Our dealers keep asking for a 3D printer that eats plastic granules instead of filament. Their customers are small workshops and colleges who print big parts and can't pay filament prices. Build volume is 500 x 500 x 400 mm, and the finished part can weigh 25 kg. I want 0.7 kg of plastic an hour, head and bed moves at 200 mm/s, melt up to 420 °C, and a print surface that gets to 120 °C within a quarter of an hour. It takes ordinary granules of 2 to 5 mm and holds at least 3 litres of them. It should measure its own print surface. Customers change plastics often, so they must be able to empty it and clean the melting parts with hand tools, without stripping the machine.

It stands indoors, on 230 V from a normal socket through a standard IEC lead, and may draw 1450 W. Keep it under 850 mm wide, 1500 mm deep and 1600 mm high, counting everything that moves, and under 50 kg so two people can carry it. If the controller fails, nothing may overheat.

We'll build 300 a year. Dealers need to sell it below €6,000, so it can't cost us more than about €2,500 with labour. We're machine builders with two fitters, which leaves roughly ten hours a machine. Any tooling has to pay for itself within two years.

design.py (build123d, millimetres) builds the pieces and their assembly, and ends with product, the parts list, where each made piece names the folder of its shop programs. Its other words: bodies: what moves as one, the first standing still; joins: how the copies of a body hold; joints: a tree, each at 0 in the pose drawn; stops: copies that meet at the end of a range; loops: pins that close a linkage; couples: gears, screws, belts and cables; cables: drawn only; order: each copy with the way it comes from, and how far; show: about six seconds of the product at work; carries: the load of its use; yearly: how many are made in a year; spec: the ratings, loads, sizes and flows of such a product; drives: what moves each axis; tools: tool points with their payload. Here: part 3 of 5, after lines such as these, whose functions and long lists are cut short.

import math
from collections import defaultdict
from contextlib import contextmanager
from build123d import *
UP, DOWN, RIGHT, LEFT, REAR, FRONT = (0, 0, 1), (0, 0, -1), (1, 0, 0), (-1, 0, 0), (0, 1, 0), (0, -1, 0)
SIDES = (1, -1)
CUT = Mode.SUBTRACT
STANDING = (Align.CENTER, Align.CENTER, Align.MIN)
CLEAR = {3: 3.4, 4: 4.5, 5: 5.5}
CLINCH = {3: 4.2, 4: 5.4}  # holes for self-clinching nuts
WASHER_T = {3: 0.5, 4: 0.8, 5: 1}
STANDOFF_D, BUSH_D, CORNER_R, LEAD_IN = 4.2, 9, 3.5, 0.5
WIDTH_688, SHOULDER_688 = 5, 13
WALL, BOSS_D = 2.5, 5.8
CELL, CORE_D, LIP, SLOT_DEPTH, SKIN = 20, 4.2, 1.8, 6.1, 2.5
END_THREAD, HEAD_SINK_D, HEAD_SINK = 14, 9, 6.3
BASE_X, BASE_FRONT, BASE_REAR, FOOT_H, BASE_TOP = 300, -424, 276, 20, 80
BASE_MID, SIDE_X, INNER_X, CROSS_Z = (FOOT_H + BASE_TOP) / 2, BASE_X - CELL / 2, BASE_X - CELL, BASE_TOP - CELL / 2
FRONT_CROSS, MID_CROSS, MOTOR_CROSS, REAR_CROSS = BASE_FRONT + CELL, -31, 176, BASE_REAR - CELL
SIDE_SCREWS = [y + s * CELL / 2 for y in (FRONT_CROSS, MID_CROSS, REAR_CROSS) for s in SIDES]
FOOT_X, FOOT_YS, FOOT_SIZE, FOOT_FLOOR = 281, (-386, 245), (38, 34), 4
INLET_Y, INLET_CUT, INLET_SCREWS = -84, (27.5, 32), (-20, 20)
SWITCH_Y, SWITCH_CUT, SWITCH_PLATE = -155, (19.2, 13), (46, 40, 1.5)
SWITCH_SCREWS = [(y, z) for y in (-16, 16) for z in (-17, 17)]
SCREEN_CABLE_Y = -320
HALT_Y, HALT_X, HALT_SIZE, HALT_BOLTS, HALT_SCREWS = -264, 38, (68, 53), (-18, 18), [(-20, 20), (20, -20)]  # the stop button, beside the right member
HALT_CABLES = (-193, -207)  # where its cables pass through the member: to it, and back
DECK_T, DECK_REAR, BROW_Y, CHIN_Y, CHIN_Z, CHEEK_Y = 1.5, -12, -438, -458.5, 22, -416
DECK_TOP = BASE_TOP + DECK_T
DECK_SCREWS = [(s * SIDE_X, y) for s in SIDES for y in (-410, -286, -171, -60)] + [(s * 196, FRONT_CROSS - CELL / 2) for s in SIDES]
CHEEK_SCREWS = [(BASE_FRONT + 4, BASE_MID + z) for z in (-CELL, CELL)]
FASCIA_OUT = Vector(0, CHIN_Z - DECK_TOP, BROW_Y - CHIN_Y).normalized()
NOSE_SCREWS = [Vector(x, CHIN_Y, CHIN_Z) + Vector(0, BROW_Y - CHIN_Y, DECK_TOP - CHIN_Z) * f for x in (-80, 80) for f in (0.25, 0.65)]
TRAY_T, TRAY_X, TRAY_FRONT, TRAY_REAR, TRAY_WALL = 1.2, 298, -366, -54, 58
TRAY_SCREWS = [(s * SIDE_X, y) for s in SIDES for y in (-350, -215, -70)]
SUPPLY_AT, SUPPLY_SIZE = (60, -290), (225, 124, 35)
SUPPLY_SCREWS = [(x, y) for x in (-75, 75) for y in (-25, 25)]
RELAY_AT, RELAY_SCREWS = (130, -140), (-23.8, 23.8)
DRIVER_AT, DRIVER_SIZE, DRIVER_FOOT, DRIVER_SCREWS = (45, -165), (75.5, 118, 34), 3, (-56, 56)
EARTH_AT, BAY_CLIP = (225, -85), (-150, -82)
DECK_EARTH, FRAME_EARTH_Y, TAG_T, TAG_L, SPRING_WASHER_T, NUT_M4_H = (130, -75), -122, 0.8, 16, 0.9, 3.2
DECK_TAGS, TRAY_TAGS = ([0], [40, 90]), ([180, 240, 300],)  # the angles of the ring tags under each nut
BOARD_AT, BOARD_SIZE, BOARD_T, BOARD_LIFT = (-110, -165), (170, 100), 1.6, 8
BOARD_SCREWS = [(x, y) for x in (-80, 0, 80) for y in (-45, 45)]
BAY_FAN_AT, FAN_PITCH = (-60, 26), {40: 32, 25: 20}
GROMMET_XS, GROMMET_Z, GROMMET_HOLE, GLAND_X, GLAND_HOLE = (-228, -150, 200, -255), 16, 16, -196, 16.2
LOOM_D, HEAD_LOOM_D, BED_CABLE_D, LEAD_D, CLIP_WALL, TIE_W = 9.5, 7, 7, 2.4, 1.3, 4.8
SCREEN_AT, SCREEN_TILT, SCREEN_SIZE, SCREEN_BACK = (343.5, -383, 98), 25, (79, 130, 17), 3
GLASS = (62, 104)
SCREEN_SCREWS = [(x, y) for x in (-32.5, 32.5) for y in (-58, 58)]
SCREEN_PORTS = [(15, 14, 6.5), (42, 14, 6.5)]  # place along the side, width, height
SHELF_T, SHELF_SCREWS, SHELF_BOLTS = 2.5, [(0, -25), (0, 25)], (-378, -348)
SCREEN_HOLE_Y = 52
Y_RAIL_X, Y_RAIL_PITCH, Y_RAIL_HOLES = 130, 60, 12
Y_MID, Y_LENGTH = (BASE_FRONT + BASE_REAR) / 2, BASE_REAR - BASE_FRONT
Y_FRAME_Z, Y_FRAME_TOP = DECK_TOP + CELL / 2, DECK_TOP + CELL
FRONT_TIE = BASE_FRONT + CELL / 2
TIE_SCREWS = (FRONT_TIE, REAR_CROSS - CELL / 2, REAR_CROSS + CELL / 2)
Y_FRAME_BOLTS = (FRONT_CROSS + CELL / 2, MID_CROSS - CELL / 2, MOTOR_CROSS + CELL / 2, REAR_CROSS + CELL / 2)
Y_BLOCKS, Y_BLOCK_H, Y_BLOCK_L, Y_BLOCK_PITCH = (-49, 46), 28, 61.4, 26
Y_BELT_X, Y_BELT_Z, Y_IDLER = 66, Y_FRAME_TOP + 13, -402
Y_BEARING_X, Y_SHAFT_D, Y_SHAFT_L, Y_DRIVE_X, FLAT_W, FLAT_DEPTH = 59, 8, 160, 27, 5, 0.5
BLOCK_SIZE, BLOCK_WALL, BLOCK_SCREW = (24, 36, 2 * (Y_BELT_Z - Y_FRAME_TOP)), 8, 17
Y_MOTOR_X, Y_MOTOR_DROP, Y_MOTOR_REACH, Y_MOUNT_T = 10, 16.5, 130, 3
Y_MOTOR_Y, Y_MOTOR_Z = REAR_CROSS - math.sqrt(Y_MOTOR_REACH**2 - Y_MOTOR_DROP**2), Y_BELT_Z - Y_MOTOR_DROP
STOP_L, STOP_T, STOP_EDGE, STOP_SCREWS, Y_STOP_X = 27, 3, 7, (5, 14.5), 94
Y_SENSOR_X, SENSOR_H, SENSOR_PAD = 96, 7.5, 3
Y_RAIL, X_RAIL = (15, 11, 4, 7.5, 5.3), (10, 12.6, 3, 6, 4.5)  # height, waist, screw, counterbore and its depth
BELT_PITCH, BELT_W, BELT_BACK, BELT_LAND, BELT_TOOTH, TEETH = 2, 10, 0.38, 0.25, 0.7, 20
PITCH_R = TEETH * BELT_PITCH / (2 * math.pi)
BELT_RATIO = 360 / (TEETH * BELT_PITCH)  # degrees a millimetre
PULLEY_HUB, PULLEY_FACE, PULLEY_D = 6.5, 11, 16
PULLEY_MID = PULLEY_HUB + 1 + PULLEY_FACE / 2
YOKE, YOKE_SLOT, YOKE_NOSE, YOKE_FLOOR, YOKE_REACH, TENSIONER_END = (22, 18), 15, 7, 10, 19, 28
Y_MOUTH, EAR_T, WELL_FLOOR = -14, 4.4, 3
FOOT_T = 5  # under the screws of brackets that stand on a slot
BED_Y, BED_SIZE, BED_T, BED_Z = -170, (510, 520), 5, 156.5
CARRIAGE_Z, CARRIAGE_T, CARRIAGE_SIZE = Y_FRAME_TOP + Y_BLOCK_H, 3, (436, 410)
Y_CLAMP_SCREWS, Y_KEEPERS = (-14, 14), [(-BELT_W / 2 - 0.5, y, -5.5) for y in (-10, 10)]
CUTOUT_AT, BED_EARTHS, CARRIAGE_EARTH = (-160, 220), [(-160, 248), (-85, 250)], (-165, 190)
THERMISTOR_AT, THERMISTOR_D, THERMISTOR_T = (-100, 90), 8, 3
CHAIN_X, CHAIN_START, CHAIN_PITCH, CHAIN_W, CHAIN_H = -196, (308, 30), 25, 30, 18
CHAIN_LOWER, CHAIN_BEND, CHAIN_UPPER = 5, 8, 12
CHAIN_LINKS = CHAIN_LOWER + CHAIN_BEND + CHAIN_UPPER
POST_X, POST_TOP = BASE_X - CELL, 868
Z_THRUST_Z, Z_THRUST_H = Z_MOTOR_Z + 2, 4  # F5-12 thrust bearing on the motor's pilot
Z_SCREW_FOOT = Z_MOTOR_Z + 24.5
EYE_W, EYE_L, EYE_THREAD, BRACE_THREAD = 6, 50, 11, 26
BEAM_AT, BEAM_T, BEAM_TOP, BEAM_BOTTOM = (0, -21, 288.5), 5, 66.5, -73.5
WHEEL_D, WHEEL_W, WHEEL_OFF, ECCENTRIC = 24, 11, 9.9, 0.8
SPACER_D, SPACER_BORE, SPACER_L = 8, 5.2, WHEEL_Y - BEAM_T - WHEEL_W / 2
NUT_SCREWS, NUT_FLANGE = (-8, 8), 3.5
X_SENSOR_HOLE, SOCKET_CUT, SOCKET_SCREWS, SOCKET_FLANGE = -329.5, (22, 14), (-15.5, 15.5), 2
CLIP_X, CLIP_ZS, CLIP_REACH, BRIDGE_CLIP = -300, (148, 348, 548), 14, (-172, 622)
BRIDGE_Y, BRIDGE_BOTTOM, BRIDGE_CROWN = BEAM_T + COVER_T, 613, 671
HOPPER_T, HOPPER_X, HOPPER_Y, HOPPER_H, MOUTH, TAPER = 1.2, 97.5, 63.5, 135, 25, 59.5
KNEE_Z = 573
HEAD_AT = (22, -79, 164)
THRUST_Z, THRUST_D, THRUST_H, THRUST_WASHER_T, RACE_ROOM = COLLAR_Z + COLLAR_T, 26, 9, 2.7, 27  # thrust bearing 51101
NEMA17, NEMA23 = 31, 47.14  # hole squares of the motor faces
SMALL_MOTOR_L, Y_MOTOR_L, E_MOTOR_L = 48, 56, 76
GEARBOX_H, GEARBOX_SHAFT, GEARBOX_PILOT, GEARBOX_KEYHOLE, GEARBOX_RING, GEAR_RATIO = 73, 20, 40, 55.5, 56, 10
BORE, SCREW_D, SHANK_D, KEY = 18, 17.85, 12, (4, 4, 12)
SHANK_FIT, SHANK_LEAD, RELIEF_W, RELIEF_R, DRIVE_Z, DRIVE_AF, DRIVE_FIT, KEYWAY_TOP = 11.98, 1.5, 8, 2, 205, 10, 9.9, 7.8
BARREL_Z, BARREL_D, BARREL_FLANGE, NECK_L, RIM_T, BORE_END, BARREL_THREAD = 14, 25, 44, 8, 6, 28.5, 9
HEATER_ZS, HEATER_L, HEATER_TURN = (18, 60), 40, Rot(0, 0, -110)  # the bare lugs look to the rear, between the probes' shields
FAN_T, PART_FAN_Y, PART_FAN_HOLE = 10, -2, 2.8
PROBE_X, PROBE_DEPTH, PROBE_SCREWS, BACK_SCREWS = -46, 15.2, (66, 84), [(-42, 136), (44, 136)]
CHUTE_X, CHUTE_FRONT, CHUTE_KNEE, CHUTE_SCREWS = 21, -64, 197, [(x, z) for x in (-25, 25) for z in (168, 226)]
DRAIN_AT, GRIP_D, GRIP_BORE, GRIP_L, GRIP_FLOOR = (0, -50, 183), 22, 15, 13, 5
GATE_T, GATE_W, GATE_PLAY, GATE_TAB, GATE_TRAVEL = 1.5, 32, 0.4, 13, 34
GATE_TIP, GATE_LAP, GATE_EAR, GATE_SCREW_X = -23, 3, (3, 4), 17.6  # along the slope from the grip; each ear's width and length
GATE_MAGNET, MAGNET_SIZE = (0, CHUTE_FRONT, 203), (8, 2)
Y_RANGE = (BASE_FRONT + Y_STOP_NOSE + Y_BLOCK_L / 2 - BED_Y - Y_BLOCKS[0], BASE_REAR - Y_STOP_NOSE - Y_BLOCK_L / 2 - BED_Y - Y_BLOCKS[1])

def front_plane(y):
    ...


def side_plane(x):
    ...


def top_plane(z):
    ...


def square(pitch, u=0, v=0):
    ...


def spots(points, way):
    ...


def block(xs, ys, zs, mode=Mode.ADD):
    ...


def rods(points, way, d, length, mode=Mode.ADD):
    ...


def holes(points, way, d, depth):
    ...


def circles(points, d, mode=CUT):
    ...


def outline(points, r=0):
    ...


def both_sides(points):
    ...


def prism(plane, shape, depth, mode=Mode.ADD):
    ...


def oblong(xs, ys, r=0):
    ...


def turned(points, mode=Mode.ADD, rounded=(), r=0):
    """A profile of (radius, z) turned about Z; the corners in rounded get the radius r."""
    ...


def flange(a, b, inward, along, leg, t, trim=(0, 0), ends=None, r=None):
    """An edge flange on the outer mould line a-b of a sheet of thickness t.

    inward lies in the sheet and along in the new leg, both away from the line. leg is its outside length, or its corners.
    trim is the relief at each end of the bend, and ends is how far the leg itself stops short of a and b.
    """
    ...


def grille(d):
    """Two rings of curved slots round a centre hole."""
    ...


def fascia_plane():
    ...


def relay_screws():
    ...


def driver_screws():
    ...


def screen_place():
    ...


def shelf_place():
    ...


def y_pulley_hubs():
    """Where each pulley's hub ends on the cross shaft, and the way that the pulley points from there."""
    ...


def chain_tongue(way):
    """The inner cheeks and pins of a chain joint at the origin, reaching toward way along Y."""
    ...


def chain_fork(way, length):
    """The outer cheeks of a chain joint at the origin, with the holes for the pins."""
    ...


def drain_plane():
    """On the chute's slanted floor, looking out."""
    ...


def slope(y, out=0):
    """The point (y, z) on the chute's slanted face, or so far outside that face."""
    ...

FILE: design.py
def make_gate():
    """Pushed up the slope, it opens 28 x 31 until its ears meet two screws. Shut, its tab lies on a magnet in the chute's front."""
    half, (wide, long), out = GATE_W / 2, GATE_EAR, GATE_PLAY + GATE_T
    knee, ear = drain_plane().to_local_coords(Vector(0, *slope(CHUTE_FRONT - GATE_T, out))).Y, half + wide
    with BuildPart() as part:
        with BuildSketch(top_plane(GATE_PLAY)):
            add(outline(both_sides([(ear - 1.5, GATE_TIP), (ear, GATE_TIP + 1.5), (ear, GATE_TIP + long), (half, GATE_TIP + long), (half, knee)])))
            Circle(1.5, mode=CUT)
        extrude(amount=GATE_T)
        flange((-half, knee, out), (half, knee, out), FRONT, (0, 1, -1), GATE_TAB, GATE_T)
    return part.part


def make_gate_grip():
    with BuildPart() as part:
        Cylinder(GRIP_D / 2, GRIP_L, align=STANDING)
        chamfer(part.edges().group_by(Axis.Z)[-1], LEAD_IN)
        holes([(0, 0, GRIP_L)], DOWN, GRIP_BORE, GRIP_L - GRIP_FLOOR)
        holes([(0, 0, 0)], UP, 3, GRIP_FLOOR)
    return part.part


# Bought parts

def hexagon(across, z, height, mode=Mode.ADD):
    with BuildSketch(top_plane(z)) as shape:
        RegularPolygon(across / 2, 6, major_radius=False)
    extrude(shape.sketch, amount=height, mode=mode)


STANDARDS = {"Cap screw": "ISO4762", "Button screw": "ISO7380", "Countersunk screw": "ISO10642", "Set screw": "ISO4026", "Tapping screw": "TAPPING",
             "Washer": "ISO7089", "Standoff": "STANDOFF", "Nut": "ISO4032", "Thin nut": "ISO4035", "Lock nut": "ISO10511",
             "Clinch nut": "CLINCH", "Clinch stud": "STUD"}


def standard_name(name):
    kind, _, size = name.rpartition(" ")
    return kind in STANDARDS and f"{STANDARDS[kind]} {size}"


def make_fastener(name):
    """A standard screw, nut or washer by its name, such as Cap screw M4x12."""
    standard, size = standard_name(name).split()
    d, *rest = (float(v) for v in size.lstrip("M").split("x"))
    r, key = d / 2, {3: 2, 4: 2.5, 5: 3}.get(d)
    shank = [(r, 0.12 * d - rest[0]), (0.38 * d, -rest[0]), (0, -rest[0])] if rest else []
    with BuildPart() as part:
        if standard == "ISO4762":
            head = {3: 5.5, 4: 7, 5: 8.5}[d] / 2
            turned([(0, d), (0.9 * head, d), (head, 0.9 * d), (head, 0), (r, 0), *shank])
            hexagon({3: 2.5, 4: 3, 5: 4}[d], d, -0.55 * d, CUT)
        elif standard == "ISO7380":
            turned([(0, 0.55 * d), (0.39 * d, 0.55 * d), (0.86 * d, 0.22 * d), (0.95 * d, 0.08 * d), (0.95 * d, 0), (r, 0), *shank])
            hexagon(key, 0.55 * d, -0.35 * d, CUT)
        elif standard == "ISO10642":
            turned([(0, 0), (1.12 * d, 0), (r, -0.62 * d), *shank])
            hexagon(key, 0, -0.44 * d, CUT)
        elif standard == "ISO4026":
            turned([(0, 0), (r, 0), *shank])
            hexagon(d / 2, 0, -0.39 * rest[0], CUT)
        elif standard == "TAPPING":
            top, arm, cross = 0.83 * d, (-0.48 * d, 0.48 * d), (-0.12 * d, 0.12 * d)
            turned([(0, top), (0.62 * d, top), (0.95 * d, 0.48 * d), (0.95 * d, 0), (r, 0), (r, 0.8 * d - rest[0]), (0.1 * d, -rest[0]), (0, -rest[0])])
            for xs, ys in ((arm, cross), (cross, arm)):
                block(xs, ys, (0.38 * d, top), CUT)
        elif standard == "ISO7089":
            turned([(r + 0.15, 0), (d + 0.5 * (d < 5), 0), (d + 0.5 * (d < 5), WASHER_T[d]), (r + 0.15, WASHER_T[d])])
        elif standard == "STANDOFF":
            turned([(r, 0), (STANDOFF_D / 2, 0), (STANDOFF_D / 2, rest[0]), (r, rest[0])])
        elif standard == "CLINCH":
            body = {3: 6.3, 4: 7.9}[d] / 2
            turned([(r, -0.9), (CLINCH[d] / 2, -0.9), (CLINCH[d] / 2, 0), (body, 0), (body, r), (r, r)])
        elif standard == "STUD":
            turned([(0, 0), (r, 0), (r, rest[0] - 0.12 * d), (0.38 * d, rest[0]), (0, rest[0])])
        else:
            across, height = {3: (5.5, 2.4), 4: (7, 3.2), 5: (8, 4.7), 12: (18, 6)}[d]
            hexagon(across, 0, height)
            if standard == "ISO10511":
                rods([(0, 0, height)], UP, 0.9 * across, {3: 1.6, 4: 1.8, 5: 1.5}[d])
            holes([(0, 0, 0)], UP, d, 2 * height)
    return part.part


def make_hammer_nut(m):
    with BuildPart() as part:
        turned([(m / 2, 1.3), (2.9, 1.3), (2.9, 0), (5, 0), (5, -2.1), (4, -3.1), (m / 2, -3.1)])
        block((-2.9, 2.9), (-5, 5), (-4, 2), Mode.INTERSECT)
    return part.part


def make_ring(bore, outside, width):
    with BuildPart() as part:
        turned([(bore / 2, 0), (outside / 2, 0), (outside / 2, width), (bore / 2, width)])
    return part.part


def make_corner_bracket():
    with BuildPart() as part:
        prism(top_plane(-9), outline([(0, 0), (22, 0), (22, 3), (3, 22), (0, 22)]), 18)
        block((3, 22), (3, 22), (-6.5, 6.5), CUT)
        holes([(14, 0, 0)], REAR, CLEAR[4], 3)
        holes([(0, 14, 0)], RIGHT, CLEAR[4], 3)
    return part.part


def rail_bar(length, height, waist, play=0):
    w, n = 7.5 + play, waist / 2 + play
    half = [(w, -play), (w, 0.45 * height), (n, 0.58 * height), (n, 0.68 * height), (w, 0.8 * height), (w, 0.95 * height + play),
            (w - 0.05 * height, height + play)]
    prism(side_plane(-length / 2), outline(both_sides(half)), length, CUT if play else Mode.ADD)


def make_rail(length, pitch, count, height, waist, m, head, sink):
    with BuildPart() as part:
        rail_bar(length, height, waist)
        with Locations((0, 0, height)):
            with GridLocations(pitch, 1, count, 1):
                CounterBoreHole((m + 0.5) / 2, head / 2, sink)
    return part.part


def make_rail_block(length, steel, width, gap, top, pitch, height, waist, m, *_):
    with BuildPart() as part:
        block((-steel / 2, steel / 2), (-width / 2, width / 2), (gap, top))
        block((-length / 2, length / 2), (0.5 - width / 2, width / 2 - 0.5), (gap, top - 0.7))
        rail_bar(length, height, waist, 0.15)
        holes([(x, y, top) for x, y in square(pitch)], DOWN, m, 1.5 * m)
    return part.part


# Steppers by NEMA size: side, hole square, pilot and its height, shaft and its length, front and rear cap
STEPPERS = {17: (42.3, NEMA17, 22, 2, 5, 24, 8, 9), 23: (56.4, NEMA23, 38.1, 1.6, 8, 21, 5, 12)}


def stepper_body(size, top, length, fluted=True):
    side, pitch = STEPPERS[size][:2]
    with BuildSketch(top_plane(top)) as shape:
        Rectangle(side, side)
        chamfer(shape.vertices(), 4)
        if size == 23 and fluted:
            with PolarLocations(pitch * math.sqrt(0.5) + 5, 4, 45):
                SlotCenterToCenter(10, 9.6, mode=CUT)
    extrude(shape.sketch, amount=-length)


def make_stepper_caps(size, length):
    """The flange's face is z = 0, the shaft points up and the plug lies at -Y."""
    side, pitch, pilot, pilot_h, shaft, _, front, rear = STEPPERS[size]
    with BuildPart() as part:
        stepper_body(size, 0, front, fluted=False)
        stepper_body(size, rear - length, rear)
        block((-8, 8), (-side / 2 - 5, -side / 2), (1 - length, 8 - length))
        rods([(0, 0, 0)], UP, pilot, pilot_h)
        holes([(0, 0, 1 - front)], UP, shaft + 0.2, 10)
        holes([(x, y, 0) for x, y in square(pitch)], DOWN, *((3, 4.5) if size == 17 else (5.1, front)))
        holes([(0, 0, -length)], UP, 2 * shaft, 1)
        holes([(x, y, -length) for x, y in square(NEMA17)], UP, 6, 1)
    return part.part


def make_stepper_stator(size, length):
    front, rear = STEPPERS[size][6:]
    with BuildPart() as part:
        stepper_body(size, -front, length - front - rear)
    return part.part


def make_stepper_shaft(size):
    """Its flat looks along +X."""
    d, length, front = STEPPERS[size][4:7]
    with BuildPart() as part:
        turned([(0, 1.2 - front), (d / 2, 1.2 - front), (d / 2, length - 0.3), (d / 2 - 0.3, length), (0, length)])
        block((d / 2 - 0.5, d), (-d, d), (3, length), CUT)
    return part.part


def toothed_drum(z):
    with BuildSketch(top_plane(z + 1)) as drum:
        Circle(PITCH_R - BELT_LAND)
        with PolarLocations(PITCH_R - BELT_LAND, TEETH, 180 / TEETH):
            Rectangle(2 * BELT_TOOTH + 0.1, 1.25, mode=CUT)
    extrude(drum.sketch, amount=PULLEY_FACE)
    rods([(0, 0, z), (0, 0, z + 1 + PULLEY_FACE)], UP, PULLEY_D, 1)


def make_pulley(bore):
    with BuildPart() as part:
        toothed_drum(PULLEY_HUB)
        rods([(0, 0, 0)], UP, PULLEY_D, PULLEY_HUB)
        holes([(0, 0, 0)], UP, bore, 2 * PULLEY_MID)
        holes([(0, 0, PULLEY_HUB / 2)], RIGHT, 3, PULLEY_D)
    return part.part


def make_idler():
    with BuildPart() as part:
        toothed_drum(-1 - PULLEY_FACE / 2)
        Hole(3.6)
    return part.part


def make_belt(centres, phase=0):
    """Round two equal pulleys, at the origin and along +X; phase shifts its teeth."""
    wrap = math.pi * PITCH_R

    def point(s, h):
        s, r = s % (2 * centres + 2 * wrap), PITCH_R + h
        way, s = (1, s) if s < centres + wrap else (-1, s - centres - wrap)
        a = max(s - centres, 0) / PITCH_R
        return centres / 2 + way * (min(s, centres) - centres / 2 + r * math.sin(a)), way * r * math.cos(a), -BELT_W / 2

    tooth = [(-0.55, -BELT_LAND), (-0.3, -BELT_LAND - BELT_TOOTH), (0.3, -BELT_LAND - BELT_TOOTH), (0.55, -BELT_LAND)]
    inside = [point((k + 0.5) * BELT_PITCH + phase + u, h) for k in range(round(2 * centres / BELT_PITCH) + TEETH) for u, h in tooth]
    with BuildSketch(top_plane(-BELT_W / 2)) as back:
        with Locations((centres / 2, 0)):
            SlotCenterToCenter(centres, 2 * (PITCH_R + BELT_BACK))
    with BuildPart() as part:
        extrude(Face(back.sketch.face().outer_wire(), [Wire.make_polygon(inside)]), amount=BELT_W, dir=UP, clean=False)
    return part.part


def make_knob():
    with BuildPart() as part:
        with BuildSketch():
            Circle(11)
            with PolarLocations(11.4, 20):
                Circle(0.9, mode=CUT)
        extrude(amount=11)
        turned([(0, 11), (10.4, 11), (9, 12.5), (0, 12.5)])
        rods([(0, 0, 0)], DOWN, 4, 16)
    return part.part


def make_wheel():
    flank, r = WHEEL_D / 2 - WHEEL_OFF + 0.5, WHEEL_D / 2
    with BuildPart() as part:
        turned([(4.1, -5.1), (r - flank, -5.1), (r, flank - 5.1), (r, 5.1 - flank), (r - flank, 5.1), (4.1, 5.1)])
    return part.part


def make_eccentric():
    """Zero on the wheel's axle; the collar sits in the plate, off centre."""
    with BuildPart() as part:
        hexagon(10, 0, SPACER_L - 1)
        rods([(0, 0, 0)], UP, 8, SPACER_L)
        rods([(0, ECCENTRIC, 0)], DOWN, 7, 2.3)
        holes([(0, 0, -3)], UP, 5.1, SPACER_L + 3)
    return part.part


def make_lead_screw():
    """Ordered with a plain top end, ground to a light press in the 688 bearing."""
    with BuildPart() as part:
        Cylinder(4, POST_TOP - 2 - Z_SCREW_FOOT, align=STANDING)
        chamfer(part.edges().filter_by(GeomType.CIRCLE), 0.5)
    return part.part


def make_lead_nut():
    with BuildPart() as part:
        turned([(4, 5), (5.1, 5), (5.1, NUT_FLANGE), (11, NUT_FLANGE), (11, 0), (5.1, 0), (5.1, -10), (4, -10)])
        holes([p for a in NUT_SCREWS for p in ((a, 0, 0), (0, a, 0))], UP, 3.5, NUT_FLANGE)
    return part.part

def make_eye_bolt():
    """DIN 444, with the eye's axis along X and the shank along Z."""
    with BuildPart() as part:
        rods([(-EYE_W / 2, 0, 0)], RIGHT, 12, EYE_W)
        rods([(0, 0, 0)], UP, 5, EYE_L)
        holes([(-EYE_W / 2, 0, 0)], RIGHT, 5.1, EYE_W)
    return part.part


def make_chain_link():
    """From its fork at the origin to its pins, one pitch along +Y; it bends toward +Z."""
    with BuildPart() as tongue:
        chain_tongue(-1)
    with BuildPart() as part:
        chain_fork(1, CHAIN_PITCH - 2)
        with Locations((0, CHAIN_PITCH, 0)):
            Cylinder(CHAIN_H / 2 + 0.3, CHAIN_W, rotation=(0, 90, 0), mode=CUT)
            add(tongue.part)
        for s in SIDES:
            block((s * (CHAIN_W / 2 - 4.2), s * CHAIN_W / 2), (9.3, CHAIN_PITCH - 9.4), (-CHAIN_H / 2, CHAIN_H / 2))
        block((-10.8, 10.8), (0.6, CHAIN_PITCH - 0.6), (-CHAIN_H / 2, 1.6 - CHAIN_H / 2))
        block((-10.8, 10.8), (3.5, CHAIN_PITCH - 3.5), (CHAIN_H / 2 - 1.6, CHAIN_H / 2))
    return part.part


def make_gearbox_case():
    """Output and input flange; the output face is z = 0."""
    with BuildPart() as part:
        block((-30, 30), (-30, 30), (0, 9))
        block((-30, 30), (-30, 30), (44, GEARBOX_H))
        chamfer(part.edges().filter_by(Axis.Z), 2)
        rods([(0, 0, 9), (0, 0, 38)], UP, GEARBOX_RING, 6)
        rods([(0, 0, 0)], DOWN, GEARBOX_PILOT - 0.04, 3)
        holes([(0, 0, -3)], UP, SHANK_D + 0.2, 18)
        holes([(0, 0, 38)], UP, 20.2, GEARBOX_H)
        holes([(0, 0, GEARBOX_H)], DOWN, 38.2, 2)
        holes([(x, y, 0) for x, y in square(NEMA23)], UP, 4, 9)
        holes([(x, y, GEARBOX_H) for x, y in square(NEMA23)], DOWN, 4, 10)
        holes([(0, -30, GEARBOX_KEYHOLE)], REAR, 7, 30)
        with PolarLocations(30, 4), Locations(Plane.YZ), Locations((-16, GEARBOX_H - 6)):  # plugs
            Cylinder(2, 2, mode=CUT)
    return part.part


def make_gearbox_output():
    with BuildPart() as part:
        r = SHANK_FIT / 2
        turned([(0, -GEARBOX_SHAFT), (r - 0.5, -GEARBOX_SHAFT), (r, 0.5 - GEARBOX_SHAFT), (r, 15.2), (20, 15.2), (20, 30), (0, 30)])
        block((-KEY[0] / 2, KEY[0] / 2), (-7.5, 0), (2 - GEARBOX_SHAFT, 2 - GEARBOX_SHAFT + KEY[2]))
    return part.part


def make_gearbox_input():
    with BuildPart() as part:
        turned([(0, 30.5), (14, 30.5), (14, 37.8), (10, 37.8), (10, GEARBOX_H - 4), (0, GEARBOX_H - 4)])
        holes([(0, 0, GEARBOX_H)], DOWN, 8, 22)
        holes([(0, 0, GEARBOX_KEYHOLE)], FRONT, 4, 10)
    return part.part


def make_thrust_race():
    """Shaft washer, balls and cage of the 51101."""
    t = THRUST_WASHER_T
    with BuildPart() as part:
        turned([(SHANK_D / 2, 0), (THRUST_D / 2, 0), (THRUST_D / 2, t), (12, t), (12, THRUST_H - t), (7, THRUST_H - t), (7, t), (SHANK_D / 2, t)])
    return part.part


def make_z_thrust_race():
    """Shaft washer, balls and cage of the F5-12, which stand on its housing washer."""
    with BuildPart() as part:
        turned([(3.2, 1.2), (5.3, 1.2), (5.3, 2.8), (5.9, 2.8), (5.9, Z_THRUST_H), (2.5, Z_THRUST_H), (2.5, 2.8), (3.2, 2.8)])
    return part.part


def make_band_heater():
    """Slit at -X, where a screw draws its lugs together and the leads leave."""
    with BuildPart() as part:
        add(make_ring(BARREL_D, BARREL_D + 6, HEATER_L))
        block((-23, -14), (-4.5, 4.5), (9, HEATER_L - 9))
        block((-21, -13), (-7, -1.5), (HEATER_L - 7, HEATER_L - 1))
        block((-23, 0), (-1, 1), (0, HEATER_L), CUT)
        holes([(-19, -4.5, HEATER_L / 2)], REAR, CLEAR[3], 4)
        holes([(-19, 0, HEATER_L / 2)], REAR, 3, 5)
    return part.part


def make_jacket():
    length = HEATER_ZS[1] - HEATER_ZS[0] + HEATER_L
    with BuildPart() as part:
        add(make_ring(BARREL_D + 6, BARREL_D + 17, length))
        block((-25, 0), (-8, 8), (0, length), CUT)
    return part.part


def make_fan(size, hole):
    with BuildPart() as part:
        with BuildSketch():
            RectangleRounded(size, size, 2.5)
            Circle(size / 2 - 1.3, mode=CUT)
            Circle(size / 5)
            with PolarLocations(size / 3, 7):
                Rectangle(size / 3, 1.2, rotation=20)
            circles(square(FAN_PITCH[size]), hole)
        extrude(amount=FAN_T)
    return part.part


def make_probe():
    """Its back is y = 0, and it looks down."""
    with BuildPart() as part:
        block((-9, 9), (-PROBE_DEPTH, 0), (42, 90))
        holes([(0, -PROBE_DEPTH / 2, 42)], UP, 9, 1.5)
        holes([(0, 0, z) for z in PROBE_SCREWS], FRONT, CLEAR[3], PROBE_DEPTH)
    return part.part


def make_home_sensor():
    """It lies on z = 0, senses toward +X, and has its screw hole at the origin."""
    with BuildPart() as part:
        block((-7, 15.5), (-4, 4), (0, SENSOR_H))
        holes([(0, 0, 0)], UP, CLEAR[3], SENSOR_H)
    return part.part


def make_level_sensor():
    with BuildPart() as part:
        turned([(0, -14), (6, -14), (6, 0), (9, 0), (9, 3), (6, 3), (6, 22), (0, 22)])
    return part.part


def make_p_clip(bore):
    """Its screw hole is at the origin and its loop lies along Y."""
    loop = [(CLIP_REACH, -6, bore / 2 + CLIP_WALL)]
    with BuildPart() as part:
        rods(loop, REAR, bore + 2 * CLIP_WALL, 12)
        block((-5, CLIP_REACH), (-6, 6), (0, 2 * CLIP_WALL))
        holes(loop, REAR, bore, 12)
        holes([(0, 0, 0)], UP, CLEAR[3], 2 * CLIP_WALL)
    return part.part


def make_cable_tie(bar):
    """Drawn round a bar on the Z axis and a loom that lies against it at +Y; the head is at +X."""
    apart, lean = (bar + LOOM_D) / 2, math.degrees(math.asin((bar - LOOM_D) / (bar + LOOM_D)))
    with BuildPart() as part:
        block((0, max(bar, LOOM_D) / 2 + 5), (apart / 2 - 3, apart / 2 + 3), (-3, 3))
        for strap, half, mode in ((CLIP_WALL, TIE_W / 2, Mode.ADD), (0, 3, CUT)):
            rounds = [(Vector(0, 0), bar / 2 + strap), (Vector(0, apart), LOOM_D / 2 + strap)]
            with BuildSketch():
                for centre, r in rounds:
                    circles([centre], 2 * r, Mode.ADD)
                add(outline(both_sides([tuple(centre + Vector(r, 0).rotate(Axis.Z, lean))[:2] for centre, r in rounds])))
            extrude(amount=half, both=True, mode=mode)
    return part.part


def make_supply():
    l, w, h = SUPPLY_SIZE
    with BuildPart() as part:
        block((-l / 2, l / 2), (-w / 2, w / 2), (0, h))
        block((l / 2 - 17, l / 2), (2 - w / 2, w / 2 - 2), (8, h), CUT)
        block((l / 2 - 17, l / 2 - 2), (-44, 44), (8, 20))
        prism(Plane((-50, 0, h)), grille(56), -2, CUT)
        holes([(x, y, 0) for x, y in SUPPLY_SCREWS], UP, 4, 6)
    return part.part


def make_relay():
    with BuildPart() as part:
        block((-30, 30), (-22.5, 22.5), (0, 23))
        for x in RELAY_SCREWS:
            block((x * 0.76, x * 1.3), (-5.5, 5.5), (3, 23), CUT)
        holes([(x, 0, 0) for x in RELAY_SCREWS], UP, CLEAR[4], 3)
    return part.part


def make_earth_tag():
    with BuildPart() as part:
        rods([(0, 0, 0)], UP, 9, TAG_T)
        block((0, TAG_L), (-2.5, 2.5), (0, TAG_T))
        block((TAG_L / 2, TAG_L), (-2.5, 2.5), (0, 4.5))
        holes([(0, 0, 0)], UP, 4.3, TAG_T)
    return part.part


def make_driver():
    """Its plug-in terminals lie along -X."""
    x, y, h = DRIVER_SIZE[0] / 2, DRIVER_SIZE[1] / 2, DRIVER_SIZE[2]
    with BuildPart() as part:
        block((-x, x), (-y, y), (0, DRIVER_FOOT))
        block((-x, x), (9 - y, y - 9), (0, h))
        for ys in ((-42, -11), (11, 42)):
            block((-x - 10, -x), ys, (12, 26))
        with BuildSketch():
            with Locations(*[(0, math.copysign(y, a)) for a in DRIVER_SCREWS]):
                SlotCenterToCenter(2 * (y - DRIVER_SCREWS[1]), CLEAR[4], rotation=90)
        extrude(amount=DRIVER_FOOT, mode=CUT)
    return part.part


def make_gland():
    """Body, seal and dome nut, tightened on the bed's cable. It lies on z = 0."""
    with BuildPart() as part:
        turned([(0, -7), (7.3, -7), (8, -6.3), (8, 0), (9.5, 0), (9.5, 1), (8, 1), (8, 6.5), (9.1, 6.5), (9.1, 19), (6, 23), (0, 23)])
        hexagon(19, 1, 4.5)
        hexagon(19, 6.5, 8)
        holes([(0, 0, -7)], UP, BED_CABLE_D, 30)
    return part.part


def make_gland_nut():
    with BuildPart() as part:
        hexagon(22, 0, 5)
        holes([(0, 0, 0)], UP, 16, 5)
    return part.part


def make_inlet():
    """IEC 60320 C14, with a drawer for the fuse."""
    with BuildPart() as part:
        prism(Plane.XY, outline(both_sides([(15.5, -18), (25, -3), (25, 3), (15.5, 18)]), 2), 3)
        with BuildSketch():
            RectangleRounded(INLET_CUT[0] - 0.4, INLET_CUT[1] - 0.4, 2.3)
        extrude(amount=-24)
        prism(top_plane(3), outline(both_sides([(12.3, -3.3), (12.3, 8.3), (7.3, 13.3)])), -16.5, CUT)
        for x, y in ((-7, 3), (0, 7), (7, 3)):
            block((x - 1, x + 1), (y - 2, y + 2), (-32, 1.5))
        with BuildSketch(top_plane(3)):
            with Locations((0, -10.2)):
                Rectangle(24, 8)
                Rectangle(23, 7, mode=CUT)
            with Locations((0, -7.2)):
                Rectangle(7, 2)
        extrude(amount=-1.5, mode=CUT)
        with Locations(*[(x, 0, 3) for x in INLET_SCREWS]):
            CounterSinkHole(CLEAR[3] / 2, 3.4, 3, 90)
    return part.part


def make_switch():
    with BuildPart() as part:
        block((-10.5, 10.5), (-7.5, 7.5), (0, 2))
        block((-9.5, 9.5), (-6.4, 6.4), (-12.5, 0))
        for s in SIDES:  # snaps
            prism(front_plane(3), outline([(s * 9.5, -SWITCH_PLATE[2]), (s * 10.1, -SWITCH_PLATE[2]), (s * 9.5, -7)]), 6)
        prism(front_plane(5), outline([(-8, 2), (8, 2), (8, 5), (0, 3), (-8, 2.6)]), 10)
        for x, y in ((a * 4, b * 3.5) for a in SIDES for b in SIDES):
            block((x - 0.4, x + 0.4), (y - 2.4, y + 2.4), (-20, -12))
    return part.part


def make_stop_case():
    """It lies on z = 0, and its cables enter from the rear."""
    side, height = HALT_SIZE
    with BuildPart() as part:
        with BuildSketch():
            RectangleRounded(side, side, 4)
        extrude(amount=height)
        holes([(*p, 0) for p in HALT_SCREWS], UP, 4, 6)
    return part.part


def make_stop_button():
    """The mushroom on the case, in the case's frame."""
    z = HALT_SIZE[1]
    with BuildPart() as part:
        turned([(0, z), (11, z), (11, z + 12), (20, z + 14), (20, z + 22), (16, z + 26), (0, z + 26)])
    return part.part


def make_grommet():
    with BuildPart() as part:
        r, t = GROMMET_HOLE / 2, TRAY_T
        turned([(5.75, 2), (r + 2.5, 2), (r + 2.5, 0), (r, 0), (r, -t), (r + 1, -t), (r - 0.5, -t - 2), (5.75, -t - 2)])
    return part.part


def make_bush():
    with BuildPart() as part:
        turned([(2.7, 1.5), (6, 1.5), (6, 0), (BUSH_D / 2 + 0.15, 0), (BUSH_D / 2 + 0.15, -4.5), (BUSH_D / 2 - 0.3, -5), (2.7, -5)])
    return part.part


def make_touch_panel():
    with BuildPart() as part:
        block((-GLASS[0] / 2, GLASS[0] / 2), (-GLASS[1] / 2, GLASS[1] / 2), (-WALL, 0))
        block((-36, 36), (-54.5, 54.5), (-WALL - 5, -WALL))
        for y, wide, high in SCREEN_PORTS:
            block((22, 36.8), (y - wide / 2, y + wide / 2), (-7.5 - high, -7.5))
            block((28, 36.8), (y - wide / 2 + 0.7, y + wide / 2 - 0.7), (-6.8 - high, -8.2), CUT)
        block((-6, 6), (SCREEN_HOLE_Y - 3, SCREEN_HOLE_Y + 2), (-12, -7.5))
    return part.part


def make_bed_pad(size, thickness, places, hole):
    with BuildPart() as part:
        with BuildSketch():
            RectangleRounded(*size, 4)
            circles(places, hole)
        extrude(amount=thickness)
    return part.part


def make_cutout():
    with BuildPart() as part:
        Cylinder(8, 7, align=STANDING)
        block((-11, 11), (-2.4, 2.4), (1, 1.8))
    return part.part


def make_thermistor():
    with BuildPart() as part:
        Cylinder(THERMISTOR_D / 2, THERMISTOR_T, align=STANDING)
        fillet(part.edges().sort_by(Axis.Z)[-1], 1)
    return part.part


def make_beam_socket():
    """It stands behind the beam on its flange, z = 0, with its wire face 2 into the plate. The plug's hood grips the loom."""
    x, y = (v / 2 - 0.1 for v in SOCKET_CUT)
    with BuildPart() as part:
        block((-x, x), (-y, y), (-2, 15))
        prism(Plane.XY, oblong((-x - 9, x + 9), (-y - 1, y + 1), 2), SOCKET_FLANGE)
        turned([(LOOM_D / 2, 15), (y, 15), (y - 1, 32), (LOOM_D / 2, 32)])
        holes([(a, 0, 0) for a in SOCKET_SCREWS], UP, CLEAR[3], SOCKET_FLANGE)
    return part.part


def make_dowel(length):
    with BuildPart() as part:
        Cylinder(2.5, length, align=STANDING)
        chamfer(part.edges().filter_by(GeomType.CIRCLE), 0.5)
    return part.part


def make_magnet():
    with BuildPart() as part:
        Cylinder(MAGNET_SIZE[0] / 2, MAGNET_SIZE[1], align=STANDING)
    return part.part


# Putting it together

QUARTER_TURN = Rot(0, 0, -90)
PLACES, BODIES, JOINS, JOINTS, STOPS, COUPLES, ORDER = defaultdict(list), defaultdict(list), [], [], [], [], []
BEAM, HEAD = Pos(BEAM_AT), Pos(HEAD_AT)
HOPPER = BEAM * Pos(0, BRIDGE_Y - HOPPER_Y, KNEE_Z)
HALF_TURN = {1: Location(), -1: Rot(0, 0, 180)}
TAPPING = {length: f"Tapping screw 2.9x{length}" for length in (6.5, 9.5, 13, 16)}


def facing(origin, z, x=None):
    return Plane(origin, x_dir=x, z_dir=z).location


def against(way):
    return tuple(-Vector(way))


DECK_STUD, TRAY_STUD = facing((*DECK_EARTH, BASE_TOP), DOWN, RIGHT), Pos(*EARTH_AT, FOOT_H)
BED_STUDS = [facing((*p, BED_Z), DOWN, LEFT) for p in BED_EARTHS]
CARRIAGE_STUD = facing((*CARRIAGE_EARTH, CARRIAGE_Z + CARRIAGE_T), UP, REAR)


class Bench:
    """Where pieces are put together: a frame for their places, the body that takes them, and the list of steps."""

    def __init__(self, frame, body, steps):
        self.frame, self.body, self.steps = frame, body, steps

    def at(self, frame=Location(), body=None):
        return Bench(self.frame * frame, body or self.body, self.steps)

    def point(self, p):
        return [round(v, 3) for v in (self.frame * Pos(p)).position]

    def way(self, d):
        return [round(b - a, 5) for a, b in zip(self.frame.position, (self.frame * Pos(Vector(d).normalized())).position)]

    def move(self, d):
        return [round(v * Vector(d).length, 3) for v in self.way(d)]

    def place(self, name, places=Location(), body=None):
        names = []
        for place in places if isinstance(places, list) else [places]:
            PLACES[name].append(self.frame * place)
            names.append(f"{name}-{len(PLACES[name])}")
        BODIES[body or self.body].extend(names)
        return names

    def step(self, copies, way, travel=60, **words):
        self.steps.append({"put": copies, **({"from": self.way(way), "travel": travel} if way else {}), **words})
        return copies

    def put(self, name, places=Location(), way=UP, travel=60, body=None, **words):
        return self.step(self.place(name, places, body), way, travel, **words)

    def unit(self, parts, way, travel=60):
        """The parts of one bought unit, each as (name, place, body)."""
        return self.step([copy for part in parts for copy in self.place(*part)], way, travel)

    def screws(self, name, points, way, clear=3):
        """The heads bear at the points and the shanks point along way."""
        return self.put(name, spots(points, against(way)), against(way), float(name.rpartition("x")[2]) + clear)

    def nuts(self, name, points, way):
        return self.put(name, spots(points, way), way, 12)

    def washers(self, m, points, way):
        """They lie on the points, and give those on their other side."""
        self.put(f"Washer M{m}", spots(points, way), way, 12)
        return [Vector(p) + Vector(way) * WASHER_T[m] for p in points]

    def clinch_nuts(self, m, sheet, points, way):
        join(self.put(f"Clinch nut M{m}", spots(points, way), way, 5), sheet, "press")

    def slot_nuts(self, m, points, way, slot):
        """Hammer nuts under points of a profile's face; way points into the profile."""
        for p in points:
            turn = {"at": self.point(p), "axis": self.way(way), "angle": 90}
            self.put(f"Hammer nut M{m}", facing(Vector(p) + Vector(way) * LIP, against(way), slot), against(way), 8, turn=turn)

    def on_slot(self, name, place, screw, points, way, slot, grip, come=None, travel=60):
        """A piece that is screwed to a slot."""
        self.slot_nuts(int(screw.rpartition("M")[2][0]), points, way, slot)
        copies = self.put(name, place, come or against(way), travel)
        self.screws(screw, [Vector(p) - Vector(way) * grip for p in points], way, 45)
        return copies

    def hinge(self, body, p, axis, on=None, **words):
        JOINTS.append({"name": body, "type": "hinge", "on": on or self.body, "moves": body, "at": self.point(p), "axis": self.way(axis), **words})

    def slide(self, name, body, p, axis, span, **words):
        JOINTS.append({"name": name, "type": "slide", "on": self.body, "moves": body, "at": self.point(p), "axis": self.way(axis),
                       "range": [round(v, 1) for v in span], **words})

    @contextmanager
    def group(self, name, way, travel=60, **words):
        """What is built aside and then brought as one."""
        steps = []
        yield Bench(self.frame, self.body, steps)
        self.steps.append({"group": name, "steps": steps})
        self.step([f"@{name}"], way, travel, **words)


def join(copies, others, how):
    JOINS.extend([a, b, how] for a, b in zip(copies, others * len(copies) if len(others) == 1 else others))


def fit_stepper(bench, kind, place, rotor, flat=0, way=DOWN):
    """way: where it comes from in its own frame; flat: the angle of its shaft's flat."""
    motor = bench.at(place)
    motor.hinge(rotor, (0, 0, 0), UP)
    parts = [(f"{kind} caps", Location()), (f"{kind} stator", Location()), (f"{kind} shaft", Rot(0, 0, flat), rotor)]
    return motor.unit(parts, way, 30)[::2]


def fit_pulley(bench, bore, place, way, travel):
    """place: the end of its hub, with X toward the shaft's flat."""
    pulley = bench.put(f"Pulley {bore}", place, way, travel)
    bench.at(place).screws("Set screw M3x4", [(bore / 2 - 0.5 + 4, 0, PULLEY_HUB / 2)], LEFT)
    return pulley[0]


def fit_bearing(bench, size, place, inner, outer, travel=20):
    return bench.at(place).unit([(f"Bearing {size} inner", Location(), inner), (f"Bearing {size} outer", Location(), outer)], UP, travel)


def fit_idler(bench, body):
    """In a tensioner's frame: the yoke with its idler, and the knob that draws it."""
    with bench.group(f"{body} yoke", LEFT, 60) as aside:
        yoke = aside.put("Yoke")
        idler, _ = aside.unit([("Idler", Location(), body), ("Idler core", Pos(0, 0, -YOKE_SLOT / 2))], LEFT, 20)
        join(aside.put("Idler pin", Pos(0, 0, -YOKE[0] / 2), UP, 25), yoke, "press")
    bench.put("Knob", facing((TENSIONER_END, 0, 0), RIGHT), RIGHT, 20)
    bench.hinge(body, (0, 0, 0), UP)
    return idler


def fit_end_stop(bench, place):
    return bench.at(place).on_slot("End stop", Location(), "Cap screw M4x8", [(x, STOP_EDGE, 0) for x in STOP_SCREWS], DOWN, RIGHT, STOP_T)


def fit_z_stop(bench, s, side, top, at, meets):
    """On the outer rear slot of an upright, with its lying leg toward side."""
    stop = fit_end_stop(bench, facing((s * SIDE_X - side * STOP_EDGE, CELL / 2, top - STOP_L * (side > 0)), REAR, (0, 0, side)))
    STOPS.append({"joint": "z", "at": at, "between": [stop[0], meets]})


def fit_home_sensor(bench, place):
    """place: on a slot that runs along its X."""
    sensor = bench.at(place)
    sensor.slot_nuts(3, [(0, 0, 0)], DOWN, RIGHT)
    sensor.put("Sensor pad", travel=20)
    sensor.put("Home sensor", Pos(0, 0, SENSOR_PAD), travel=20)
    sensor.screws("Cap screw M3x16", [(0, 0, SENSOR_PAD + SENSOR_H)], DOWN, 45)


def earth_stack(tiers):
    """What goes on a stud along Z, each with its place. A tier is the angles of the ring tags under one spring washer and nut."""
    stack, z = [], 0
    for angles in tiers:
        stack += [("Earth tag", Pos(0, 0, z + k * TAG_T) * Rot(0, 0, angle)) for k, angle in enumerate(angles)]
        z += len(angles) * TAG_T + SPRING_WASHER_T
        stack += [("Spring washer", Pos(0, 0, z - SPRING_WASHER_T)), ("Nut M4", Pos(0, 0, z))]
        z += NUT_M4_H
    return stack


def fit_earth(bench, stud, tiers=([0],)):
    for name, place in earth_stack(tiers):
        bench.at(stud).put(name, place, travel=18)


def fit_tie(bench, place, anchor):
    """Round the bed's leads and an anchor's horn."""
    join(bench.put("Short cable tie", place, None, in_place="tied"), anchor, "tie")


def fit_board(bench, name, sheet, screws):
    """In a frame on the far face of the sheet."""
    join(bench.put(f"Standoff M3x{BOARD_LIFT}", [Pos(p) for p in screws], DOWN, 12), sheet, "press")
    bench.put(name, Pos(0, 0, BOARD_LIFT), UP, 30)
    bench.screws("Cap screw M3x6", [(*p, BOARD_LIFT + BOARD_T) for p in screws], DOWN)


def build_base(base):
    crosses = {FRONT_CROSS: 1, MID_CROSS: -1, MOTOR_CROSS: 1, REAR_CROSS: 1}
    base.put("Left member", Pos(-SIDE_X, 0, BASE_MID))
    base.put("Cross member", [Pos(0, y, CROSS_Z) * HALF_TURN[s] for y, s in crosses.items()], RIGHT)
    right = base.put("Right member", Pos(SIDE_X, 0, BASE_MID), RIGHT)
    for x, out in ((BASE_X, RIGHT), (INNER_X, LEFT)):
        join(base.put("Cable bush", [facing((x, y, BASE_MID), out) for y in (SCREEN_CABLE_Y, *HALT_CABLES)], out, 10), right, "press")
    for s in SIDES:
        inward, corner = (-s, 0, 0), MOTOR_CROSS - CELL
        base.screws("Cap screw M5x25", [(s * (BASE_X - HEAD_SINK), y, CROSS_Z) for y in SIDE_SCREWS], inward)
        base.slot_nuts(4, [(s * INNER_X, corner - 14, CROSS_Z)], (s, 0, 0), REAR)
        base.on_slot("Corner bracket", facing((s * INNER_X, corner, CROSS_Z), (0, 0, s), inward), "Cap screw M4x8",
                     [(s * (INNER_X - 14), corner, CROSS_Z)], REAR, RIGHT, 3, UP)
        base.screws("Cap screw M4x8", [(s * (INNER_X - 3), corner - 14, CROSS_Z)], (s, 0, 0), 25)
        feet = [Pos(s * FOOT_X, y, 0) * HALF_TURN[s] for y in FOOT_YS]
        base.slot_nuts(5, [(s * SIDE_X, y, FOOT_H) for y in FOOT_YS], UP, REAR)
        base.put("Foot", feet, DOWN)
        base.screws("Cap screw M5x10", base.washers(5, [(s * SIDE_X, y, FOOT_H - FOOT_FLOOR) for y in FOOT_YS], DOWN), UP, 45)
    spot = (INNER_X, FRAME_EARTH_Y, CROSS_Z)
    base.on_slot("Earth tag", facing(spot, LEFT, REAR), "Button screw M4x6", [spot], RIGHT, REAR, TAG_T)
    inlet, switch = (base.at(facing((BASE_X, y, BASE_MID), RIGHT, REAR)) for y in (INLET_Y, SWITCH_Y))
    inlet.on_slot("Mains inlet", Location(), "Countersunk screw M3x8", [(x, 0, 0) for x in INLET_SCREWS], DOWN, RIGHT, 3)
    plate = switch.put("Switch plate")
    switch.screws(TAPPING[6.5], [(*p, SWITCH_PLATE[2]) for p in SWITCH_SCREWS], DOWN)
    join(switch.put("Mains switch", Pos(0, 0, SWITCH_PLATE[2]), travel=30), plate, "snap")

    base.slot_nuts(4, [(*p, BASE_TOP) for p in DECK_SCREWS[:-2]], DOWN, REAR)
    base.slot_nuts(4, [(*p, BASE_TOP) for p in DECK_SCREWS[-2:]], DOWN, RIGHT)
    with base.group("deck", UP, 100) as aside:
        deck = aside.put("Deck")
        join(aside.put("Clinch stud M4x16", DECK_STUD * Pos(0, 0, -DECK_T), UP, 18), deck, "press")
        fit_earth(aside, DECK_STUD, DECK_TAGS)
        aside.put("Nose", fascia_plane().location, FRONT)
        aside.screws(TAPPING[9.5], [p - FASCIA_OUT * DECK_T for p in NOSE_SCREWS], FASCIA_OUT)
    base.screws("Button screw M4x6", [(*p, DECK_TOP) for p in DECK_SCREWS], DOWN)
    for s in SIDES:
        base.screws(TAPPING[6.5], [(s * (BASE_X + DECK_T), y, z) for y, z in CHEEK_SCREWS], (-s, 0, 0))


def build_y_axis(base):
    bolts = [(s * Y_RAIL_X, y) for s in SIDES for y in Y_FRAME_BOLTS]
    base.put("Pad", [Pos(x, y, BASE_TOP) for x, y in bolts if y > DECK_REAR])
    with base.group("Y frame", UP) as aside:
        aside.put("Y beam", Pos(-Y_RAIL_X, Y_MID, Y_FRAME_Z) * Rot(0, 180, 0))
        aside.put("Front tie", Pos(0, FRONT_TIE, Y_FRAME_Z))
        aside.put("Rear tie", Pos(0, REAR_CROSS, Y_FRAME_Z))
        aside.put("Y beam", Pos(Y_RAIL_X, Y_MID, Y_FRAME_Z), RIGHT)
        for s in SIDES:
            aside.screws("Cap screw M5x25", [(s * (Y_RAIL_X + CELL / 2 - HEAD_SINK), y, Y_FRAME_Z) for y in TIE_SCREWS], (-s, 0, 0))
        aside.slot_nuts(5, [(*p, DECK_TOP) for p in bolts], UP, REAR)
    base.screws("Cap screw M5x20", [(*p, BASE_TOP - CELL + HEAD_SINK) for p in bolts], UP)
    for s in SIDES:
        x = s * Y_RAIL_X
        seats = [(x, Y_MID + (k - (Y_RAIL_HOLES - 1) / 2) * Y_RAIL_PITCH, Y_FRAME_TOP) for k in range(Y_RAIL_HOLES)]
        base.on_slot("Y rail", facing((x, Y_MID, Y_FRAME_TOP), UP, REAR), "Cap screw M4x14", seats, DOWN, REAR, Y_RAIL[0] - Y_RAIL[-1])
        for y in Y_BLOCKS[::-1]:
            base.put("Y block", facing((x, BED_Y + y, Y_FRAME_TOP), UP, REAR), FRONT, 400, "bed")
    base.slide("y", "bed", (0, BED_Y, CARRIAGE_Z), REAR, Y_RANGE)
    for s, y in ((1, FRONT_TIE), (-1, REAR_CROSS + CELL / 2)):
        fit_end_stop(base, Pos(s * Y_STOP_X, y - s * STOP_EDGE, Y_FRAME_TOP) * HALF_TURN[s])
    fit_home_sensor(base, Pos(Y_SENSOR_X, REAR_CROSS - CELL / 2, Y_FRAME_TOP))

    seats = [(s * (Y_BEARING_X - BLOCK_SCREW), REAR_CROSS + a * CELL / 2, Y_FRAME_TOP) for s in SIDES for a in SIDES]
    base.slot_nuts(4, seats, DOWN, RIGHT)
    hubs = [facing((x, REAR_CROSS, Y_BELT_Z), (way, 0, 0), REAR) for x, way in y_pulley_hubs()]
    with base.group("cross shaft", UP) as aside:
        turning = aside.at(body="Y shaft")
        turning.put("Cross shaft", Pos(0, REAR_CROSS, Y_BELT_Z))
        driven, pulleys = fit_pulley(turning, 8, hubs[2], RIGHT, 80), []
        for s, hub in zip(SIDES, hubs):
            with aside.group(f"bearing block {hand(s)}", (s, 0, 0)) as housing:
                support = housing.put("Bearing block", Pos(s * Y_BEARING_X, REAR_CROSS, Y_FRAME_TOP) * HALF_TURN[s])
                _, outer = fit_bearing(housing, 688, facing((s * (Y_BEARING_X - WIDTH_688), REAR_CROSS, Y_BELT_Z), (s, 0, 0)), "Y shaft", "base")
            join([outer], support, "press")
            turning.put("Shim", facing((s * Y_BEARING_X, REAR_CROSS, Y_BELT_Z), (s, 0, 0)), (s, 0, 0), 30)
            pulleys.append(fit_pulley(turning, 8, hub, (s, 0, 0), 30))
    base.screws("Cap screw M4x10", [(x, y, z + FOOT_T) for x, y, z in seats], DOWN)
    base.hinge("Y shaft", (0, REAR_CROSS, Y_BELT_Z), LEFT)

    seats = [(Y_MOTOR_X - 15, MOTOR_CROSS + s * CELL / 2, BASE_TOP) for s in SIDES]
    base.on_slot("Y motor mount", Pos(Y_MOTOR_X, MOTOR_CROSS, BASE_TOP), "Cap screw M4x8", seats, DOWN, RIGHT, Y_MOUNT_T)
    face = facing((Y_MOTOR_X, Y_MOTOR_Y, Y_MOTOR_Z), RIGHT, DOWN)
    motor = fit_stepper(base, "Y motor", face, "Y rotor", 90)
    base.at(face).screws("Cap screw M4x14", [(x, y, -STEPPERS[23][6]) for x, y in square(NEMA23)], UP, Y_MOTOR_L)
    base.at(face).nuts("Lock nut M4", [(x, y, Y_MOUNT_T) for x, y in square(NEMA23)], UP)
    driver = fit_pulley(base.at(body="Y rotor"), 8, facing((Y_DRIVE_X - PULLEY_MID, Y_MOTOR_Y, Y_MOTOR_Z), RIGHT, REAR), RIGHT, 25)
    belt = base.put("Drive belt", facing((Y_DRIVE_X, Y_MOTOR_Y, Y_MOTOR_Z), RIGHT, (0, REAR_CROSS - Y_MOTOR_Y, Y_MOTOR_DROP)), None, in_place="wound")
    # The endless belt is hung over the shaft before the bearing blocks are screwed down, and tightened by sliding the motor's mount
    COUPLES.append({"follows": "Y rotor", "drive": "Y shaft", "between": [driver, driven], "belt": belt[0]})

    for k, (s, pulley) in enumerate(zip(SIDES, pulleys), 1):
        seats = [(s * Y_BELT_X + a * 21, FRONT_TIE, Y_FRAME_TOP) for a in SIDES]
        place = facing((s * Y_BELT_X, Y_IDLER, Y_BELT_Z), LEFT, FRONT)
        base.on_slot("Y tensioner", place, "Cap screw M4x10", seats, DOWN, RIGHT, EAR_T)
        idler = fit_idler(base.at(place), f"Y idler {k}")
        belt = base.put("Y belt", facing((s * Y_BELT_X, Y_IDLER, Y_BELT_Z), RIGHT, REAR), None, in_place="wound")
        clamp = base.at(Pos(s * Y_BELT_X, BED_Y, CARRIAGE_Z) * HALF_TURN[s], "bed")
        clamp.put("Y clamp", way=RIGHT, travel=20)
        clamp.screws(TAPPING[9.5], clamp.washers(3, Y_KEEPERS, LEFT), RIGHT)
        COUPLES.append({"follows": f"Y idler {k}", "drive": "Y shaft", "between": [idler, pulley], "belt": belt[0]})
    COUPLES.insert(0, {"follows": "Y shaft", "drive": "y", "ratio": BELT_RATIO, "between": [pulleys[0], "Y clamp-1"], "belt": "Y belt-1"})
    return motor


def build_electrics(base):
    seats = [(BASE_X, HALT_Y + y, BASE_MID) for y in HALT_BOLTS]
    base.on_slot("Stop bracket", Pos(BASE_X, HALT_Y, BASE_TOP), "Button screw M4x8", seats, LEFT, REAR, SHELF_T)
    halt = base.at(Pos(BASE_X + HALT_X, HALT_Y, BASE_TOP))
    halt.unit([("Stop case", Location()), ("Stop button", Location())], UP)
    halt.screws("Button screw M4x8", [(*p, -SHELF_T) for p in HALT_SCREWS], UP)
    seats = [(*p, FOOT_H) for p in TRAY_SCREWS]
    base.slot_nuts(4, seats, UP, REAR)
    with base.at(Pos(0, 0, FOOT_H)).group("tray", DOWN, 80) as aside:
        tray = aside.put("Tray")
        aside.put("Power supply", Pos(SUPPLY_AT))
        aside.screws("Button screw M4x6", [(SUPPLY_AT[0] + x, SUPPLY_AT[1] + y, -TRAY_T) for x, y in SUPPLY_SCREWS], UP)
        for name, at, ears in (("Bed relay", RELAY_AT, relay_screws()), ("Extruder driver", DRIVER_AT, driver_screws())):
            aside.put(name, Pos(at))
            aside.screws("Button screw M4x12", [(*p, -TRAY_T) for p in ears], UP)
            aside.nuts("Lock nut M4", [(*p, DRIVER_FOOT) for p in ears], UP)
        join(aside.put("Clinch stud M4x16", Pos(*EARTH_AT, -TRAY_T), DOWN, 18), tray, "press")
        fit_earth(aside, Pos(EARTH_AT), TRAY_TAGS)
        aside.put("Small cable clip", facing((*BAY_CLIP, 0), UP, FRONT))
        aside.screws("Button screw M3x8", [(*BAY_CLIP, -TRAY_T)], UP)
        aside.nuts("Lock nut M3", [(*BAY_CLIP, 2 * CLIP_WALL)], UP)
        wall = aside.at(facing((0, TRAY_REAR - TRAY_T, 0), FRONT, RIGHT))
        wall.put("Fan 40", Pos(BAY_FAN_AT), UP, 20)
        wall.screws("Button screw M3x16", [(*p, -TRAY_T) for p in square(FAN_PITCH[40], *BAY_FAN_AT)], UP)
        wall.nuts("Lock nut M3", [(*p, FAN_T) for p in square(FAN_PITCH[40], *BAY_FAN_AT)], UP)
        join(wall.put("Grommet", [Pos(x, GROMMET_Z) for x in GROMMET_XS], UP, 10), tray, "snap")
        wall.put("Cable gland", facing((GLAND_X, GROMMET_Z, -TRAY_T), DOWN), DOWN, 12)
        wall.put("Gland nut", Pos(GLAND_X, GROMMET_Z), UP, 12)
        fit_board(aside.at(Pos(*BOARD_AT, -TRAY_T)), "Control board", tray, BOARD_SCREWS)
    base.screws("Button screw M4x6", [(x, y, z - TRAY_T) for x, y, z in seats], UP)

    seats = [(BASE_X, y, BASE_MID) for y in SHELF_BOLTS]
    base.on_slot("Screen bracket", shelf_place(), "Button screw M4x8", seats, LEFT, REAR, SHELF_T)
    with base.at(screen_place()).group("screen", UP) as aside:
        case = aside.put("Screen case")
        join(aside.put("Touch panel", way=DOWN), case, "glue")
        aside.put("Screen back", Pos(0, 0, -SCREEN_SIZE[2]), DOWN)
        aside.screws(TAPPING[13], [(*p, -SCREEN_SIZE[2] - SCREEN_BACK) for p in SCREEN_SCREWS], UP)
    base.at(shelf_place()).screws(TAPPING[13], [(*p, -SHELF_T) for p in SHELF_SCREWS], UP)

def chain_headings(y):
    """Of each link, with the bed moved by y."""
    lower = CHAIN_LOWER + y / 2 / CHAIN_PITCH
    return [180 * min(max((k + 0.5 - lower) / CHAIN_BEND, 0), 1) for k in range(CHAIN_LINKS)]


def chain_bends(y):
    headings = chain_headings(y)
    return [b - a for a, b in zip([0, *headings], headings)]
